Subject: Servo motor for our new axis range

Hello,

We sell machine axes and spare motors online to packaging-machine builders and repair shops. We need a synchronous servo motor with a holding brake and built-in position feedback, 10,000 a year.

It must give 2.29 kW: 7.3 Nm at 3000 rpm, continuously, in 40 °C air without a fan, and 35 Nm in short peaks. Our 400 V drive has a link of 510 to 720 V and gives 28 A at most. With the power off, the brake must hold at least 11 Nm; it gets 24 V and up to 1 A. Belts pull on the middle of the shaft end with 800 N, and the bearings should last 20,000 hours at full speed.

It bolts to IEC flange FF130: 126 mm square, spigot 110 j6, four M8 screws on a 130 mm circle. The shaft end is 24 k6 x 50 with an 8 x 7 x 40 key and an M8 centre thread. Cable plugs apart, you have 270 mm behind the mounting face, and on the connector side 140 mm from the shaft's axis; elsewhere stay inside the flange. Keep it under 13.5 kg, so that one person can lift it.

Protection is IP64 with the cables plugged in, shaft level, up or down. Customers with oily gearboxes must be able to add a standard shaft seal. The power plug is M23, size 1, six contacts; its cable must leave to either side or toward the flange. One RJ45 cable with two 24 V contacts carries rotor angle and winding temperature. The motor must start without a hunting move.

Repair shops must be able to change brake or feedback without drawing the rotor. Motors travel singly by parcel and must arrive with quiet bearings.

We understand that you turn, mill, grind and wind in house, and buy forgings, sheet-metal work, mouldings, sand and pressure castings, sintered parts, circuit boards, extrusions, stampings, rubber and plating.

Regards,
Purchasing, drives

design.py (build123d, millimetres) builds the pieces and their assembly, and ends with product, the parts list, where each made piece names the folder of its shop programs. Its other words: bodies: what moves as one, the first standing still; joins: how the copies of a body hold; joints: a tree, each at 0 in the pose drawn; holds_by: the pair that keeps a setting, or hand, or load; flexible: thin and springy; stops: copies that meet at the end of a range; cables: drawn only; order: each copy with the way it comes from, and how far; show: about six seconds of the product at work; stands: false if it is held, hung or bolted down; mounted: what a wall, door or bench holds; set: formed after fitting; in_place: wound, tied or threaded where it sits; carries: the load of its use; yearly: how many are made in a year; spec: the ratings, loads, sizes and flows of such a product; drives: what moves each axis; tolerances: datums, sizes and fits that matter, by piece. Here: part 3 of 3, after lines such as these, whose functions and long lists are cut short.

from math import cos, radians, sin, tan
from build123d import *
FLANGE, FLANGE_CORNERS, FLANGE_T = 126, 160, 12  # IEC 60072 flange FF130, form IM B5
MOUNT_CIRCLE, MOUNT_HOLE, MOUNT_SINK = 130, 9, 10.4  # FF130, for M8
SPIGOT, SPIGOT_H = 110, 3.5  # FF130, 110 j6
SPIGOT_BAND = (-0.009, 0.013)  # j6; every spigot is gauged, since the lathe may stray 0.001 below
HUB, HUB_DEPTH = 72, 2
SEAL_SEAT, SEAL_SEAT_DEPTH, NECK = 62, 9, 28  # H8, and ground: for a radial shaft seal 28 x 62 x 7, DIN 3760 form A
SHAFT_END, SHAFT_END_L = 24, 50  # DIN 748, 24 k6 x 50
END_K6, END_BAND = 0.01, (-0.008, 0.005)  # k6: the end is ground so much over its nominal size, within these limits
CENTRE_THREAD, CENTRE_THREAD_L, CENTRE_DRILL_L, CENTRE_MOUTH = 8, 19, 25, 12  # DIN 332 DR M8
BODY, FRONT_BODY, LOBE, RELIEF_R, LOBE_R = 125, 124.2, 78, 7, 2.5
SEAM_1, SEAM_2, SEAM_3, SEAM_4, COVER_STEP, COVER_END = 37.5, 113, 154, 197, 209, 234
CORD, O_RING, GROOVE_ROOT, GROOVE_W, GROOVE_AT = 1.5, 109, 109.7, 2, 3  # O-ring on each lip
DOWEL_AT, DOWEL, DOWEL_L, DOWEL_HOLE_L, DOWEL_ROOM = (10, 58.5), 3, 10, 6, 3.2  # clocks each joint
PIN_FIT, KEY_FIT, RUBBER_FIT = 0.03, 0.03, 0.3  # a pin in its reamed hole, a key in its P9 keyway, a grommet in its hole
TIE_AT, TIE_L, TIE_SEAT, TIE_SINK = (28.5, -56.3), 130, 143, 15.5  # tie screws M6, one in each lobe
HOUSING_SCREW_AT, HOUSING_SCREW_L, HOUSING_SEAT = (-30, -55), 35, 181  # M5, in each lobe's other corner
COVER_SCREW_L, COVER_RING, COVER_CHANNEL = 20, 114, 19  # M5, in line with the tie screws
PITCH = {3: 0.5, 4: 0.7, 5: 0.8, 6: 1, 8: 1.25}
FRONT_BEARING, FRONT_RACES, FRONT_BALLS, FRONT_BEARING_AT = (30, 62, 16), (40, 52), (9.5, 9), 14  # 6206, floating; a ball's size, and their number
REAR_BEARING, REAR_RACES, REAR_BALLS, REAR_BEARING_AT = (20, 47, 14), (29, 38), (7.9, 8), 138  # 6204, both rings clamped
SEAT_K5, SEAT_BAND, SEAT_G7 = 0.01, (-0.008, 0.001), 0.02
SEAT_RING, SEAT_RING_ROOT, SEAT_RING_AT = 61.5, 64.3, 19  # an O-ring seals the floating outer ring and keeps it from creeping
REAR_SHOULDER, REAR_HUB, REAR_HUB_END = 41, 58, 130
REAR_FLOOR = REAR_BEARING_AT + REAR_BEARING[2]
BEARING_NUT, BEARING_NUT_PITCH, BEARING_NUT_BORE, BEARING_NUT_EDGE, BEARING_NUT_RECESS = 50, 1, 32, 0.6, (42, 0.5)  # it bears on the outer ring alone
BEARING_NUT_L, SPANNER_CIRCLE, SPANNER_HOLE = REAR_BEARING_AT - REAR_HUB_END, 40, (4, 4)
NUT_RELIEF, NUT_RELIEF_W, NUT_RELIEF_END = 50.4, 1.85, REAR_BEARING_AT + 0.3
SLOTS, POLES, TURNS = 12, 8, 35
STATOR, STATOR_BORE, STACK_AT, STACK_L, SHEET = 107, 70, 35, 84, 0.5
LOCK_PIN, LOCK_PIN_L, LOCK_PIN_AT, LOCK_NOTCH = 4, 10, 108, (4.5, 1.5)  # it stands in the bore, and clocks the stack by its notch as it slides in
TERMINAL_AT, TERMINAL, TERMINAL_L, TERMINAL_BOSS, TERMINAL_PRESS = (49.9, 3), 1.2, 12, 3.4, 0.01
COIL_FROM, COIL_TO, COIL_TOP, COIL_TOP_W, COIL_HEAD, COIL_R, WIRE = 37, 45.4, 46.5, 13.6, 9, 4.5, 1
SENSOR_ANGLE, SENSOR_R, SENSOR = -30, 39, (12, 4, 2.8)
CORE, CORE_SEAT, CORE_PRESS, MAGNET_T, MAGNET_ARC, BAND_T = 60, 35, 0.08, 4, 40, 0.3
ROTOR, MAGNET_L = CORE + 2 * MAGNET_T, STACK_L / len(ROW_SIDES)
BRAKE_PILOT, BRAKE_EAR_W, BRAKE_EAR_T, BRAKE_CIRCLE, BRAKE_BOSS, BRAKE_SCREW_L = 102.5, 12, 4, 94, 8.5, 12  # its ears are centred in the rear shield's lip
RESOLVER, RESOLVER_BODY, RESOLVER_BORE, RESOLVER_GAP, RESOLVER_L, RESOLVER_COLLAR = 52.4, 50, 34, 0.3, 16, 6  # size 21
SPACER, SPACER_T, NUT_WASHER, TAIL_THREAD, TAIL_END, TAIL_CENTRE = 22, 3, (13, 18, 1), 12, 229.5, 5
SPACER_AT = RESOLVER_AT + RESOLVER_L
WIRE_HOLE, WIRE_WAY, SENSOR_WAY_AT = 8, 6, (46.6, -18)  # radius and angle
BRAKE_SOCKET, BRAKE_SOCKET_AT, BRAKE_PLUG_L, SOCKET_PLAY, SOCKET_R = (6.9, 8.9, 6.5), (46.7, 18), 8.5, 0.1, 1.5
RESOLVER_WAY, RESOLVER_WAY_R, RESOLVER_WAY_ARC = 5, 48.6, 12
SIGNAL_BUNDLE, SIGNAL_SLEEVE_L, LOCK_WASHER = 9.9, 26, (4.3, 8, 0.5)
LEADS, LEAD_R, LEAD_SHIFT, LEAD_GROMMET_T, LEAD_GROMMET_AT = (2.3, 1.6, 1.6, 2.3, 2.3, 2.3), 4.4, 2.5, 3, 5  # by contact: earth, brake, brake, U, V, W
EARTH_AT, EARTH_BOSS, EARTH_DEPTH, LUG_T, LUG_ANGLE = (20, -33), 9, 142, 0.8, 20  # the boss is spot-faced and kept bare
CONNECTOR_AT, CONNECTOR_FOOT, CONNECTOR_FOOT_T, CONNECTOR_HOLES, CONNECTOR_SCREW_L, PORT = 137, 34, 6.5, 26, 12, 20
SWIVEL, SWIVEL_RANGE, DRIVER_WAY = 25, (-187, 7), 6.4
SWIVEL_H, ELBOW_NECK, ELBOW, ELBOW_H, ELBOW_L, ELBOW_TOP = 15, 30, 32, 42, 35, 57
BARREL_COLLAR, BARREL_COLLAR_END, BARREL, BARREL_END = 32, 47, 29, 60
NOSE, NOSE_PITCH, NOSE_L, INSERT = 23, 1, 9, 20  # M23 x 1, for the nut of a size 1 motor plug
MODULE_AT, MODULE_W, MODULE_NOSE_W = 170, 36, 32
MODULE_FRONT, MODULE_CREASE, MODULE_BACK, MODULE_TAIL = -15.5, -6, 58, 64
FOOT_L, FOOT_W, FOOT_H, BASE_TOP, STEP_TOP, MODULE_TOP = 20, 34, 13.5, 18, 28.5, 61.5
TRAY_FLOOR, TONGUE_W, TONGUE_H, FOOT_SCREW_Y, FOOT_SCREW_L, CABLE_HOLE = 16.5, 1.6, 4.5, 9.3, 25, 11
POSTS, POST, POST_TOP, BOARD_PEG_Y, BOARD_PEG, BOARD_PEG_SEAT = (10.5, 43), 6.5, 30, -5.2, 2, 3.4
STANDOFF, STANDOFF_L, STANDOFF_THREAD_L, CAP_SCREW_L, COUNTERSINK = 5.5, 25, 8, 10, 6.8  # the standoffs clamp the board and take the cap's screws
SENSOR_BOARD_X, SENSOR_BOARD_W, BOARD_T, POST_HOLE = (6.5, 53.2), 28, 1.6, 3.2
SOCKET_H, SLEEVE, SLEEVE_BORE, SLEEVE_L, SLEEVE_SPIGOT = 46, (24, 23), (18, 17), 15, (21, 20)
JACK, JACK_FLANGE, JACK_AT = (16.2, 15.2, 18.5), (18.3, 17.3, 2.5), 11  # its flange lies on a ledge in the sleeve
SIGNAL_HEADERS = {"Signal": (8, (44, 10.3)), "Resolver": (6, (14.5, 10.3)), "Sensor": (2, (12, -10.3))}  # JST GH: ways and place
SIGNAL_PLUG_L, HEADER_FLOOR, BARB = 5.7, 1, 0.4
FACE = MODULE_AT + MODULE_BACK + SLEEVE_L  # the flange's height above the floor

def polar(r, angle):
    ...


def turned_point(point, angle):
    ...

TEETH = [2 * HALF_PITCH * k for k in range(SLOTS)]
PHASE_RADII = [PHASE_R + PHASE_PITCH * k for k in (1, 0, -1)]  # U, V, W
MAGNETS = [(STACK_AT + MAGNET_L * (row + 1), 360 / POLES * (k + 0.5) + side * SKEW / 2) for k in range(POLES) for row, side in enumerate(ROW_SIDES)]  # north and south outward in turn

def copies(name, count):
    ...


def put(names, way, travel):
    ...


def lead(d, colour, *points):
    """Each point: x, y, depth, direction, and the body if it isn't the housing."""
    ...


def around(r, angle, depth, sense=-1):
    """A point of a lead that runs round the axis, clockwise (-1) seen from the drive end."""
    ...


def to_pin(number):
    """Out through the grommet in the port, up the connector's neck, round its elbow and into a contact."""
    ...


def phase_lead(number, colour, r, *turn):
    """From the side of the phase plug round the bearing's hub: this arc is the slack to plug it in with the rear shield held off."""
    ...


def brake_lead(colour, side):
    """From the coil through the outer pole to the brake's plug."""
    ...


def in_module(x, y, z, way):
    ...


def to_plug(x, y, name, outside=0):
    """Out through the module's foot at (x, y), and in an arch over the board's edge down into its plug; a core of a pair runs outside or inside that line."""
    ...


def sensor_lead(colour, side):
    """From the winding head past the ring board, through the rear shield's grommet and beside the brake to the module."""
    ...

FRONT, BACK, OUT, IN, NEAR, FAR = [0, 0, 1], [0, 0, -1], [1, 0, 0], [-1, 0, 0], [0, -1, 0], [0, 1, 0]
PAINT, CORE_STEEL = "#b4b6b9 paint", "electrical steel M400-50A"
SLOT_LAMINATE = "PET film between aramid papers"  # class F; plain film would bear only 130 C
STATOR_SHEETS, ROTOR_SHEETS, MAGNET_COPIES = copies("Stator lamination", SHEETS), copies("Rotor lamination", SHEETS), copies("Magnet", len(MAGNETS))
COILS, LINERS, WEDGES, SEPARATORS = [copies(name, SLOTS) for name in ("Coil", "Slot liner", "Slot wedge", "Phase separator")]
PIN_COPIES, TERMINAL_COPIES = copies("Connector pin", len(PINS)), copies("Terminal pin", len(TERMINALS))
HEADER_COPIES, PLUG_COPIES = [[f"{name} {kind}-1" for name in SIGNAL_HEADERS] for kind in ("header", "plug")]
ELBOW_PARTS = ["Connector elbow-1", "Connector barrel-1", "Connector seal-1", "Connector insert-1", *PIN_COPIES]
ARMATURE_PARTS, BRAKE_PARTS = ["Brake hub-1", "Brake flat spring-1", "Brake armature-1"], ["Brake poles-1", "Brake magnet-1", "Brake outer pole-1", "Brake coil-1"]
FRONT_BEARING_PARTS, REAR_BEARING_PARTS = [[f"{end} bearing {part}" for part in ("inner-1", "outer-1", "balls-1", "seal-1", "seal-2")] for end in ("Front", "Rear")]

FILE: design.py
BEARING_6206, BEARING_6204 = [f"deep-groove ball bearing {size}, with seals and grease for 150 C" for size in ("6206-2RS C3, 30 x 62 x 16", "6204-2RS C3, 20 x 47 x 14")]
BRAKE_BODY, BRAKE_ROTOR = "permanent-magnet brake 13 N m, 24 V 19 W: magnet body with four ears", "permanent-magnet brake 13 N m: armature with flat spring and hub"
RESOLVER_STATOR = "frameless resolver, size 21, 4 pole pairs, 4 V 10 kHz: stator"
POWER_CONNECTOR = "rotatable angled power connector, size 1, 6 contacts, 630 V 30 A"
PLUG_TOP = POST_TOP + BOARD_T + HEADER_FLOOR + SIGNAL_PLUG_L
NUT_THREAD = {"d": BEARING_NUT, "pitch": BEARING_NUT_PITCH}

product = {
    "name": "Synchronous servo motor 1FK7063 with brake, resolver and sensor module",
    "yearly": 10000,
    "pieces": {
        "Front shield": {"folder": "front_shield", "material": "aluminium A380", "finish": PAINT},
        "Stator shell": {"folder": "stator_shell", "material": "aluminium 6063-T6", "finish": PAINT},
        "Rear shield": {"folder": "rear_shield", "material": "aluminium A380", "finish": PAINT,
                        "threads": [{"male": False, **NUT_THREAD, "from": [0, 0, SEAM_2 - REAR_HUB_END], "to": [0, 0, SEAM_2 - NUT_RELIEF_END + NUT_RELIEF_W]}]},
        "Brake housing": {"folder": "brake_housing", "material": "aluminium A380", "finish": PAINT},
        "End cover": {"folder": "end_cover", "material": "aluminium A380", "finish": PAINT},
        "Stator lamination": {"folder": "stator_lamination", "material": CORE_STEEL, "finish": "steel"},
        "Coil former": {"folder": "coil_former", "material": "PPS-GF40", "finish": "#c9b68a plastic"},
        "Slot liner": {"folder": "slot_liner", "material": SLOT_LAMINATE, "finish": "white plastic", "flexible": True},
        "Slot wedge": {"folder": "slot_wedge", "material": SLOT_LAMINATE, "finish": "white plastic"},
        "Phase separator": {"folder": "phase_separator", "material": SLOT_LAMINATE, "finish": "white plastic"},
        "Ring board": {"folder": "ring_board", "material": "FR4", "finish": "green plastic"},
        "Shaft": {"folder": "shaft", "material": "steel C45", "finish": "steel"},
        "Rotor lamination": {"folder": "rotor_lamination", "material": CORE_STEEL, "finish": "steel"},
        "Balancing ring": {"folder": "balancing_ring", "material": "brass C360", "finish": "brass"},
        "Bearing nut": {"folder": "bearing_nut", "material": "free-cutting steel 11SMnPb30", "finish": "blackened steel",
                        "threads": [{"male": True, **NUT_THREAD, "from": [0, 0, 0], "to": [0, 0, BEARING_NUT_L]}]},
        "Hub spacer": {"folder": "hub_spacer", "material": "brass C360", "finish": "brass"},
        "Hub shim": {"folder": "hub_shim", "material": "stainless steel 304", "finish": "steel"},
        "Resolver spacer": {"folder": "resolver_spacer", "material": "brass C360", "finish": "brass"},
        "Thermal break": {"folder": "thermal_break", "material": "PPS-GF40", "finish": "#77787a plastic"},
        "Module base": {"folder": "module_base", "material": "aluminium A380", "finish": "#a4a5a6 paint"},
        "Module cap": {"folder": "module_cap", "material": "aluminium A380", "finish": "#a4a5a6 paint"},
        "Socket sleeve": {"folder": "socket_sleeve", "material": "zinc", "finish": "nickel", "set": True},
        "Sensor board": {"folder": "sensor_board", "material": "FR4", "finish": "green plastic"},
        "Connector gasket": {"folder": "connector_gasket", "material": "rubber FKM", "finish": "black rubber"},
        "Foot gasket": {"folder": "foot_gasket", "material": "rubber FKM", "finish": "black rubber"},
        "Cap gasket": {"folder": "cap_gasket", "material": "foam", "finish": "#a4a5a6 rubber"},  # closed-cell silicone foam
        "Lead grommet": {"folder": "lead_grommet", "material": "silicone", "finish": "black rubber"},
        "Coil": {"bought": f"enamelled copper winding wire {WIRE}, class F, {TURNS} turns", "material": "copper", "finish": "copper", "grams": 53},  # the wire is bought, and wound here
        "Terminal pin": {"bought": f"tinned terminal pin {TERMINAL} x {TERMINAL_L} with a knurled foot", "material": "brass C260", "finish": "tin", "grams": 0.11},
        "Temperature sensor": {"bought": "KTY84-130 temperature sensor, body and leads double-sleeved for protective separation, 4 kV", "finish": "yellow plastic", "grams": 0.25},
        "Magnet": {"bought": f"NdFeB N38UH arc magnet, {ROTOR} x {CORE} x {MAGNET_L:g}, {MAGNET_ARC} deg", "finish": "nickel", "grams": 14.1},
        "Rotor band": {"bought": "epoxy glass banding tape 0.3", "finish": "#d8c98e plastic", "grams": 10},
        "Front bearing inner": {"bought": BEARING_6206, "material": "bearing steel 100Cr6", "finish": "steel", "grams": 60},
        "Front bearing outer": {"bought": BEARING_6206, "material": "bearing steel 100Cr6", "finish": "steel", "grams": 98},
        "Front bearing balls": {"bought": BEARING_6206, "material": "bearing steel 100Cr6", "finish": "steel", "grams": 35},
        "Front bearing seal": {"bought": BEARING_6206, "finish": "black plastic", "grams": 2.5},
        "Rear bearing inner": {"bought": BEARING_6204, "material": "bearing steel 100Cr6", "finish": "steel", "grams": 30},
        "Rear bearing outer": {"bought": BEARING_6204, "material": "bearing steel 100Cr6", "finish": "steel", "grams": 55},
        "Rear bearing balls": {"bought": BEARING_6204, "material": "bearing steel 100Cr6", "finish": "steel", "grams": 19},
        "Rear bearing seal": {"bought": BEARING_6204, "finish": "black plastic", "grams": 1.5},
        "Wave spring": {"bought": "bearing preload wave spring 61.6 x 53.2 x 0.6, 4 waves, free height 4.3", "material": "spring steel", "finish": "blackened steel", "flexible": True, "grams": 3.6},
        "Safety washer": {"bought": "serrated safety washer S12, 13 x 18 x 1", "material": "spring steel", "finish": "blackened steel", "grams": 0.9},
        "Drive key": {"bought": "parallel key DIN 6885 A 8 x 7 x 40", "material": "steel C45", "finish": "steel", "grams": 17},
        "Brake key": {"bought": "parallel key DIN 6885 A 6 x 6 x 16", "material": "steel C45", "finish": "steel", "grams": 4},
        "Brake poles": {"bought": BRAKE_BODY, "material": "mild steel S235", "finish": "zinc steel", "grams": 400},
        "Brake outer pole": {"bought": BRAKE_BODY, "material": "mild steel S235", "finish": "zinc steel", "grams": 240},
        "Brake magnet": {"bought": BRAKE_BODY, "finish": "nickel", "grams": 25},
        "Brake coil": {"bought": BRAKE_BODY, "finish": "copper", "grams": 150},
        "Brake armature": {"bought": BRAKE_ROTOR, "material": "mild steel S235", "finish": "steel", "grams": 166},
        "Brake flat spring": {"bought": BRAKE_ROTOR, "material": "spring steel", "finish": "blackened steel", "grams": 6},
        "Brake hub": {"bought": BRAKE_ROTOR, "material": "steel C45", "finish": "zinc steel", "grams": 173},
        "Resolver stator": {"bought": RESOLVER_STATOR, "material": "stainless steel 430", "finish": "steel", "grams": 140},
        "Resolver winding": {"bought": RESOLVER_STATOR, "finish": "copper", "grams": 8},
        "Resolver rotor": {"bought": "frameless resolver, size 21, 4 pole pairs: keyed rotor with rotary transformer", "material": "stainless steel 430", "finish": "steel", "grams": 75},
        "Connector foot": {"bought": POWER_CONNECTOR, "material": "zinc", "finish": "#77787a paint", "grams": 45},
        "Connector elbow": {"bought": POWER_CONNECTOR, "material": "zinc", "finish": "#616264 paint", "grams": 130},
        "Connector barrel": {"bought": POWER_CONNECTOR, "material": "brass C360", "finish": "chrome", "grams": 63,  # the cable plug's nut goes on this thread
                             "threads": [{"male": True, "d": NOSE, "pitch": NOSE_PITCH, "from": [0, 0, BARREL_END - ELBOW_L - NOSE_L], "to": [0, 0, BARREL_END - ELBOW_L]}]},
        "Connector seal": {"bought": POWER_CONNECTOR, "material": "rubber FKM", "finish": "black rubber", "grams": 0.5},
        "Connector insert": {"bought": POWER_CONNECTOR, "material": "PA6-GF30 V0", "finish": "#8c1a1c plastic", "grams": 6},
        "Connector pin": {"bought": POWER_CONNECTOR, "material": "brass C360", "finish": "gold", "grams": 0.7},
        "Phase header": {"bought": "keyed power header, 3 ways, 600 V 20 A, 150 C, upright", "finish": "black plastic", "grams": 2},
        "Phase plug": {"bought": "keyed power plug, 3 ways, 600 V 20 A, 150 C, leads to the side", "finish": "black plastic", "grams": 2.5},
        "Brake socket": {"bought": "keyed snap-in panel socket, 2 ways, 250 V 3 A, 150 C", "finish": "black plastic", "grams": 0.9},
        "Brake plug": {"bought": "keyed plug, 2 ways, 250 V 3 A, 150 C", "finish": "black plastic", "grams": 0.5},
        "Signal jack": {"bought": "screened RJ45 panel jack, 8 contacts and 2 for 24 V, with lead", "finish": "nickel", "grams": 6},
        **{f"{name} header": {"bought": f"JST GH header, {ways} ways, upright", "finish": "white plastic", "grams": ways / 25} for name, (ways, _) in SIGNAL_HEADERS.items()},
        **{f"{name} plug": {"bought": f"JST GH plug, {ways} ways", "finish": "white plastic", "grams": ways / 40} for name, (ways, _) in SIGNAL_HEADERS.items()},
        "Standoff": {"bought": f"hexagon standoff M3 x {STANDOFF_L}, male and female", "material": "brass C360", "finish": "nickel", "grams": 5.5,
                     "threads": [{"male": True, "d": 3, "pitch": PITCH[3], "from": [0, 0, 0], "to": [0, 0, -STANDOFF_THREAD_L]},
                                 {"male": False, "d": 3, "pitch": PITCH[3], "from": [0, 0, STANDOFF_L], "to": [0, 0, STANDOFF_L - STANDOFF_THREAD_L]}]},
        "Earth lug": {"bought": "crimp ring terminal DIN 46234 4-2.5", "material": "copper", "finish": "tin", "grams": 0.8},
        "Toothed washer": {"bought": "toothed lock washer DIN 6798 A 4.3", "material": "spring steel", "finish": "zinc steel", "grams": 0.14},
        "Wire grommet": {"bought": f"silicone grommet, {WIRE_WAY} bore, for an {WIRE_HOLE} hole", "material": "silicone", "finish": "black rubber", "grams": 0.2},
        "Signal sleeve": {"bought": f"silicone sleeve {SIGNAL_BUNDLE} x {CABLE_HOLE + RUBBER_FIT} x {SIGNAL_SLEEVE_L}", "material": "silicone", "finish": "black rubber", "grams": 0.7},
        "O-ring": {"bought": f"ORING {O_RING}x{CORD}", "material": "rubber FKM"},
        "Bearing O-ring": {"bought": f"ORING {SEAT_RING}x{CORD}", "material": "rubber FKM"},
        "Dowel": {"bought": f"ISO2338 {DOWEL}x{DOWEL_L}"},
        "Lock pin": {"bought": f"ISO2338 {LOCK_PIN}x{LOCK_PIN_L}"},
        "Tie screw": {"bought": f"ISO4762 M6x{TIE_L}", "finish": "zinc steel"},
        "Housing screw": {"bought": f"ISO4762 M5x{HOUSING_SCREW_L}", "finish": "zinc steel"},
        "Cover screw": {"bought": f"ISO4762 M5x{COVER_SCREW_L}", "finish": "zinc steel"},
        "Brake screw": {"bought": f"ISO4762 M4x{BRAKE_SCREW_L}"},
        "Earth screw": {"bought": "ISO4762 M4x8", "finish": "zinc steel"},
        "Resolver screw": {"bought": "ISO4762 M3x8"},
        "Foot screw": {"bought": f"ISO4762 M4x{FOOT_SCREW_L}"},
        "Connector screw": {"bought": f"ISO7045 M3x{CONNECTOR_SCREW_L}", "finish": "zinc steel"},
        "Cap screw": {"bought": f"sealing countersunk screw M3 x {CAP_SCREW_L}, with an O-ring under its head", "material": "stainless steel 304", "finish": "steel", "grams": 1,
                      "threads": [{"male": True, "d": 3, "pitch": PITCH[3], "from": [0, 0, -2], "to": [0, 0, -CAP_SCREW_L]}]},
        "Resolver nut": {"bought": f"ISO4035 M{TAIL_THREAD}x1"},
    },
    "bodies": {
        "housing": ["Front shield-1"],
        "rotor": ["Shaft-1", "Drive key-1", *ROTOR_SHEETS, *copies("Balancing ring", 2), *MAGNET_COPIES, "Rotor band-1", "Front bearing inner-1", "Front bearing balls-1",
                  "Rear bearing inner-1", "Rear bearing balls-1", *ARMATURE_PARTS, "Brake key-1", *copies("Hub spacer", 2), "Hub shim-1",
                  "Resolver rotor-1", "Resolver spacer-1", "Safety washer-1", "Resolver nut-1"],
        "connector": ELBOW_PARTS,
    },
    "joins": [
        *[[a, b, "glue"] for stack in (STATOR_SHEETS, ROTOR_SHEETS) for a, b in zip(stack, stack[1:])],  # adhesive, dotted on as they are stacked
        *[[name, "Stator shell-1", "press"] for name in (*STATOR_SHEETS[:-1], "Lock pin-1")],  # the last lamination lies in the lead-in
        *[[sheet, "Shaft-1", "press"] for sheet in ROTOR_SHEETS],  # on the knurl
        ["Coil former-1", STATOR_SHEETS[0], "glue"], ["Coil former-2", STATOR_SHEETS[-1], "glue"],  # impregnating resin
        *[[name, "Coil former-1", "glue"] for name in COILS],
        *[[name, coil, "glue"] for strips in (LINERS, SEPARATORS) for name, coil in zip(strips, COILS)],
        *[[wedge, liner, "glue"] for wedge, liner in zip(WEDGES, LINERS)],
        ["Temperature sensor-1", COILS[TEETH.index(SENSOR_ANGLE % 360)], "glue"],
        *[[name, "Coil former-2", "press"] for name in TERMINAL_COPIES],
        *[[name, COILS[k // 2], "solder"] for k, name in enumerate(TERMINAL_COPIES)],
        *[[name, "Ring board-1", "solder"] for name in (*TERMINAL_COPIES, "Phase header-1")],
        *[[name, ROTOR_SHEETS[round((depth - MAGNET_L / 2 - STACK_AT) / SHEET)], "glue"] for name, (depth, _) in zip(MAGNET_COPIES, MAGNETS)],
        *[["Rotor band-1", name, "glue"] for name in MAGNET_COPIES],
        *[[name, "Shaft-1", "press"] for name in ("Balancing ring-1", "Balancing ring-2", "Front bearing inner-1", "Rear bearing inner-1", "Drive key-1", "Brake key-1")],
        *[[name, seat, "press"] for name, seat in zip(copies("Dowel", 4), ("Front shield-1", "Stator shell-1", "Rear shield-1", "Brake housing-1"))],
        *[[name, "Rear shield-1", "press"] for name in ("Wire grommet-1", "Lead grommet-1")],
        ["Signal sleeve-1", "Brake housing-1", "press"],
        ["Socket sleeve-1", "Module cap-1", "stake"],  # bedded in sealant
        ["Signal jack-1", "Socket sleeve-1", "snap"], ["Brake socket-1", "Rear shield-1", "snap"],
        *[[name, "Sensor board-1", "solder"] for name in HEADER_COPIES],
        *[[plug, header, "snap"] for plug, header in zip((*PLUG_COPIES, "Phase plug-1", "Brake plug-1"), (*HEADER_COPIES, "Phase header-1", "Brake socket-1"))],
    ],
    "joints": [
        {"name": "shaft", "type": "hinge", "on": "housing", "moves": "rotor", "at": [0, 0, FACE - FRONT_BEARING_AT - FRONT_BEARING[2] / 2], "axis": FRONT},
        # The connector is sold with 270 degrees of swing against its own friction. The sensor module behind it, which is screwed fast here, leaves it 194
        {"name": "swivel", "type": "hinge", "on": "housing", "moves": "connector", "at": [BODY / 2 + SWIVEL_H, 0, FACE - CONNECTOR_AT], "axis": OUT, "range": list(SWIVEL_RANGE),
         "holds_by": ["Connector foot-1", "Connector elbow-1"]},
    ],
    "stops": [{"joint": "swivel", "at": end, "between": ["Connector elbow-1", "Module cap-1"]} for end in SWIVEL_RANGE],
    "drives": [{"joint": "shaft", "by": ["Coil-1", "Magnet-1"], "rated": 7.3, "peak": 35, "speed": 3000 * 6, "brake": True}],
    # Rails; the inverter with its fuses, current limit and stop circuit, and the fused 24 V supply, stand in the cabinet.
    #   U, V, W   inverter, 510 to 720 V link, 5.6 A rated and 28 A peak: three contacts, 1.5 mm2 leads, phase plug, ring board, twelve coils in star;
    #             in this order they turn the shaft clockwise, seen from the drive end (IEC 60034-8)
    #   earth     the centre contact, 1.5 mm2 lead, ring lug between toothed washers on the rear shield
    #   brake     the inverter's brake output, 24 V 0.8 A: two contacts, 0.5 mm2 leads, socket and plug, brake coil; it closes when the stop circuit drops it
    #   24 V      0.1 A by the jack's two supply contacts: sensor board, which makes 3.3 V and excites the resolver with 4 V at 10 kHz
    #   link      the jack's two pairs and the 24 V share the signal plug; the screen ends on the sleeve, and the foot screws bond the module to the housing
    #   resolver  six cores (excitation, sine, cosine) in the resolver plug; the temperature sensor's pair in the sensor plug
    "cables": [
        phase_lead(3, "black", PHASE_RADII[0], around(PHASE_RADII[0], 18, 136.2)),
        phase_lead(4, "blue", PHASE_RADII[1], around(PHASE_RADII[1], 16, 136.2)),
        phase_lead(5, "red", PHASE_RADII[2], around(PHASE_RADII[2], 14, 140.5), (44, -4, 141.2, OUT)),
        lead(LEADS[0], "#9ab82a", (EARTH_AT[0] + polar(10, LUG_ANGLE)[0], EARTH_AT[1] + polar(10, LUG_ANGLE)[1], EARTH_DEPTH - 2.4, [*polar(1, LUG_ANGLE), 0]),
             (39, -16, 138.2, FAR), (40, -8, 138, [0.3, 0.95, 0]), (49, 0, 139, OUT), *to_pin(0)),
        lead(LEADS[1], "white", (*turned_point((BRAKE_SOCKET_AT[0], -1.5), BRAKE_SOCKET_AT[1]), REAR_FLOOR - 2, FRONT), (45, 7, 144.5, NEAR), (52, 0, 143.9, OUT), *to_pin(1)),
        lead(LEADS[2], "brown", (*turned_point((BRAKE_SOCKET_AT[0], 1.5), BRAKE_SOCKET_AT[1]), REAR_FLOOR - 2, FRONT), (46, 11, 142, [0.3, -0.9, 0.3]), *to_pin(2)),
        brake_lead("white", 1),
        brake_lead("brown", -1),
        sensor_lead("yellow", 1),
        sensor_lead("green", -1),
        lead(3, "grey", (RESOLVER_BODY / 2, 0, SPACER_AT - 4, OUT), (RESOLVER_WAY_R - 11, 0, SPACER_AT - 4, OUT),
             (RESOLVER_WAY_R, 0, SPACER_AT - 15, FRONT), (RESOLVER_WAY_R, 1, MODULE_AT + 8, FRONT), *to_plug(-2, 1.6, "Resolver")),
        # the loop is the slack to plug it in with the cap held off
        lead(3, "green", in_module(MODULE_BACK + JACK_AT - JACK[2], -5.5, SOCKET_H + 2, FRONT), in_module(33, -8.5, SOCKET_H + 3, FRONT), in_module(23.5, 1, SOCKET_H + 3, FAR),
             in_module(33, SIGNAL_HEADERS["Signal"][1][1], SOCKET_H + 3, BACK), in_module(*SIGNAL_HEADERS["Signal"][1], PLUG_TOP, IN)),
    ],
    "order": [
        {"put": ["Front shield-1"]},
        put("Dowel-1", BACK, 15),
        put("Wave spring-1", BACK, 40),
        put("Bearing O-ring-1", BACK, 35),
        {"group": "rotor", "steps": [
            {"put": ["Shaft-1"]},
            put("Balancing ring-1", BACK, 210),
            *[put(name, BACK, 210) for name in ROTOR_SHEETS],
            *[put(name, [*polar(1, a), 0], 20) for name, (_, a) in zip(MAGNET_COPIES, MAGNETS)],
            put("Balancing ring-2", BACK, 130),
            {"put": ["Rotor band-1"], "in_place": "wound"},
            put(FRONT_BEARING_PARTS, FRONT, 90),
        ]},
        {"group": "winding", "steps": [  # it is impregnated and baked when it is complete
            {"put": STATOR_SHEETS[:1]},
            *[put(name, BACK, 10) for name in STATOR_SHEETS[1:]],
            put(LINERS, BACK, 95),
            put("Coil former-1", FRONT, 15),
            put("Coil former-2", BACK, 15),
            put(TERMINAL_COPIES, BACK, 15),
            *[{"put": [name], "in_place": "wound"} for name in COILS],
            put(SEPARATORS, BACK, 115),
            put(WEDGES, BACK, 110),
            put("Temperature sensor-1", BACK, 15),
            {"group": "ring", "steps": [{"put": ["Ring board-1"]}, put("Phase header-1", BACK, 10)]},
            put("@ring", BACK, 15),
        ]},
        {"group": "rear end", "steps": [  # the connector comes with its leads, grommet, lug, socket and plug, which all pass the port
            {"put": ["Rear shield-1"]},
            put(REAR_BEARING_PARTS, FRONT, 45),
            put("Bearing nut-1", FRONT, 30),
            put("Lead grommet-1", OUT, 10),
            put("Connector gasket-1", OUT, 10),
            put(["Connector foot-1", *ELBOW_PARTS], OUT, 20),
            put(copies("Connector screw", 4), OUT, 75),
            put("Toothed washer-1", FRONT, 35),
            put("Earth lug-1", FRONT, 35),
            put("Toothed washer-2", FRONT, 35),
            put("Earth screw-1", FRONT, 45),
            put("Brake socket-1", FRONT, 55),
            put("Wire grommet-1", FRONT, 50),
            put("O-ring-3", BACK, 30),
            put("Dowel-3", BACK, 40),
        ]},
        {"group": "stator", "steps": [
            {"put": ["Stator shell-1"]},
            put("Lock pin-1", FAR, 15),
            put("@winding", BACK, 110),
            put("O-ring-1", FRONT, 25),
            put("O-ring-2", BACK, 30),
            put("Dowel-2", BACK, 35),
            put("Phase plug-1", BACK, 15),
            put("@rear end", BACK, 40),
        ]},
        {"group": "core", "steps": [  # in a joining fixture: the shaft is held between centres, and the shell slides on guide rods in the tie screws' channels
            {"put": ["@rotor"]},  # the shaft's drive end stands on the anvil, and the front bearing is free
            put("@stator", BACK, 220),  # a sleeve presses on the rear bearing's inner ring alone
        ]},
        put("@core", BACK, 100),  # still between centres; the front bearing slides into its seat
        put(copies("Tie screw", 4), BACK, 170),
        put("Hub spacer-1", BACK, 85),
        put("Brake key-1", OUT, 60),
        put(BRAKE_PARTS, BACK, 80),
        put(copies("Brake screw", 4), BACK, 85),
        put("Brake plug-1", BACK, 35),
        put("Hub shim-1", BACK, 75),
        put(ARMATURE_PARTS, BACK, 75),
        put("Hub spacer-2", BACK, 45),
        {"group": "resolver end", "steps": [  # the resolver's cable is laid while the housing is open
            {"put": ["Brake housing-1"]},
            put(["Resolver stator-1", "Resolver winding-1"], BACK, 15),
            put(copies("Resolver screw", 4), BACK, 25),
            put("O-ring-4", BACK, 25),
            put("Dowel-4", BACK, 30),
        ]},
        put("@resolver end", BACK, 85),
        put(copies("Housing screw", 4), BACK, 70),
        put("Resolver rotor-1", BACK, 35),
        put("Resolver spacer-1", BACK, 15),
        put("Safety washer-1", BACK, 15),
        put("Resolver nut-1", BACK, 15),
        put("End cover-1", BACK, 40),
        put(copies("Cover screw", 4), BACK, 55),
        put("Foot gasket-1", OUT, 65),
        put("Thermal break-1", OUT, 65),
        put("Foot gasket-2", OUT, 65),
        put("Module base-1", OUT, 65),
        put(copies("Foot screw", 2), OUT, 75),
        put("Signal sleeve-1", OUT, 75),
        put("Cap gasket-1", OUT, 45),
        {"group": "board", "steps": [{"put": ["Sensor board-1"]}, put(HEADER_COPIES, OUT, 10)]},
        put("@board", OUT, 35),
        put(copies("Standoff", 2), OUT, 40),
        put(PLUG_COPIES, OUT, 30),
        {"group": "cap", "steps": [{"put": ["Module cap-1"]}, put("Socket sleeve-1", BACK, 15), put("Signal jack-1", BACK, 25)]},
        put("@cap", OUT, 45),
        put(copies("Cap screw", 2), OUT, 25),
        put("Drive key-1", OUT, 15),
    ],
    "show": [
        {"move": {"swivel": -120}, "seconds": 1},
        {"move": {"swivel": 0}, "seconds": 1},
        {"move": {"shaft": 90}, "seconds": 0.6},
        {"move": {"shaft": -90}, "seconds": 0.8},
        {"move": {"shaft": 1080}, "seconds": 3, "steady": True},
    ],
    "carries": [{"on": ["Shaft-1"], "newtons": 800, "way": NEAR}],
    "stands": False,
    "mounted": ["Front shield-1"],
    "tolerances": {
        "Front shield": {"features": [{"at": [SPIGOT / 2, 0, SPIGOT_H / 2], "size": list(SPIGOT_BAND)}, {"at": [SEAL_SEAT / 2, 0, -(HUB_DEPTH + SEAL_SEAT_DEPTH) / 2], "size": "H8"}]},
        "Shaft": {"features": [{"at": [-(SHAFT_END + END_K6) / 2, 0, SHAFT_END_L / 2], "size": list(END_BAND)},
                               *[{"at": [-(bore + SEAT_K5) / 2, 0, -depth - width / 2], "size": list(SEAT_BAND)}
                                 for (bore, _, width), depth in ((FRONT_BEARING, FRONT_BEARING_AT), (REAR_BEARING, REAR_BEARING_AT))]]},
    },
    "spec": {
        "grams": 12000,
        "size": [BODY / 2 + MODULE_TOP + FLANGE / 2, FLANGE, FACE + SHAFT_END_L],
        "mates": [["Front shield-1", f"PCD {MOUNT_CIRCLE}"], ["Shaft-1", f"M{CENTRE_THREAD}"], ["Connector barrel-1", f"M{NOSE}x{NOSE_PITCH}"]],
        "volts": 400, "watts": 2290, "ip": 64,  # sealed once both cable plugs are in
        "loads": [{"joint": "shaft", "newton_metres": 35}],
    },
}
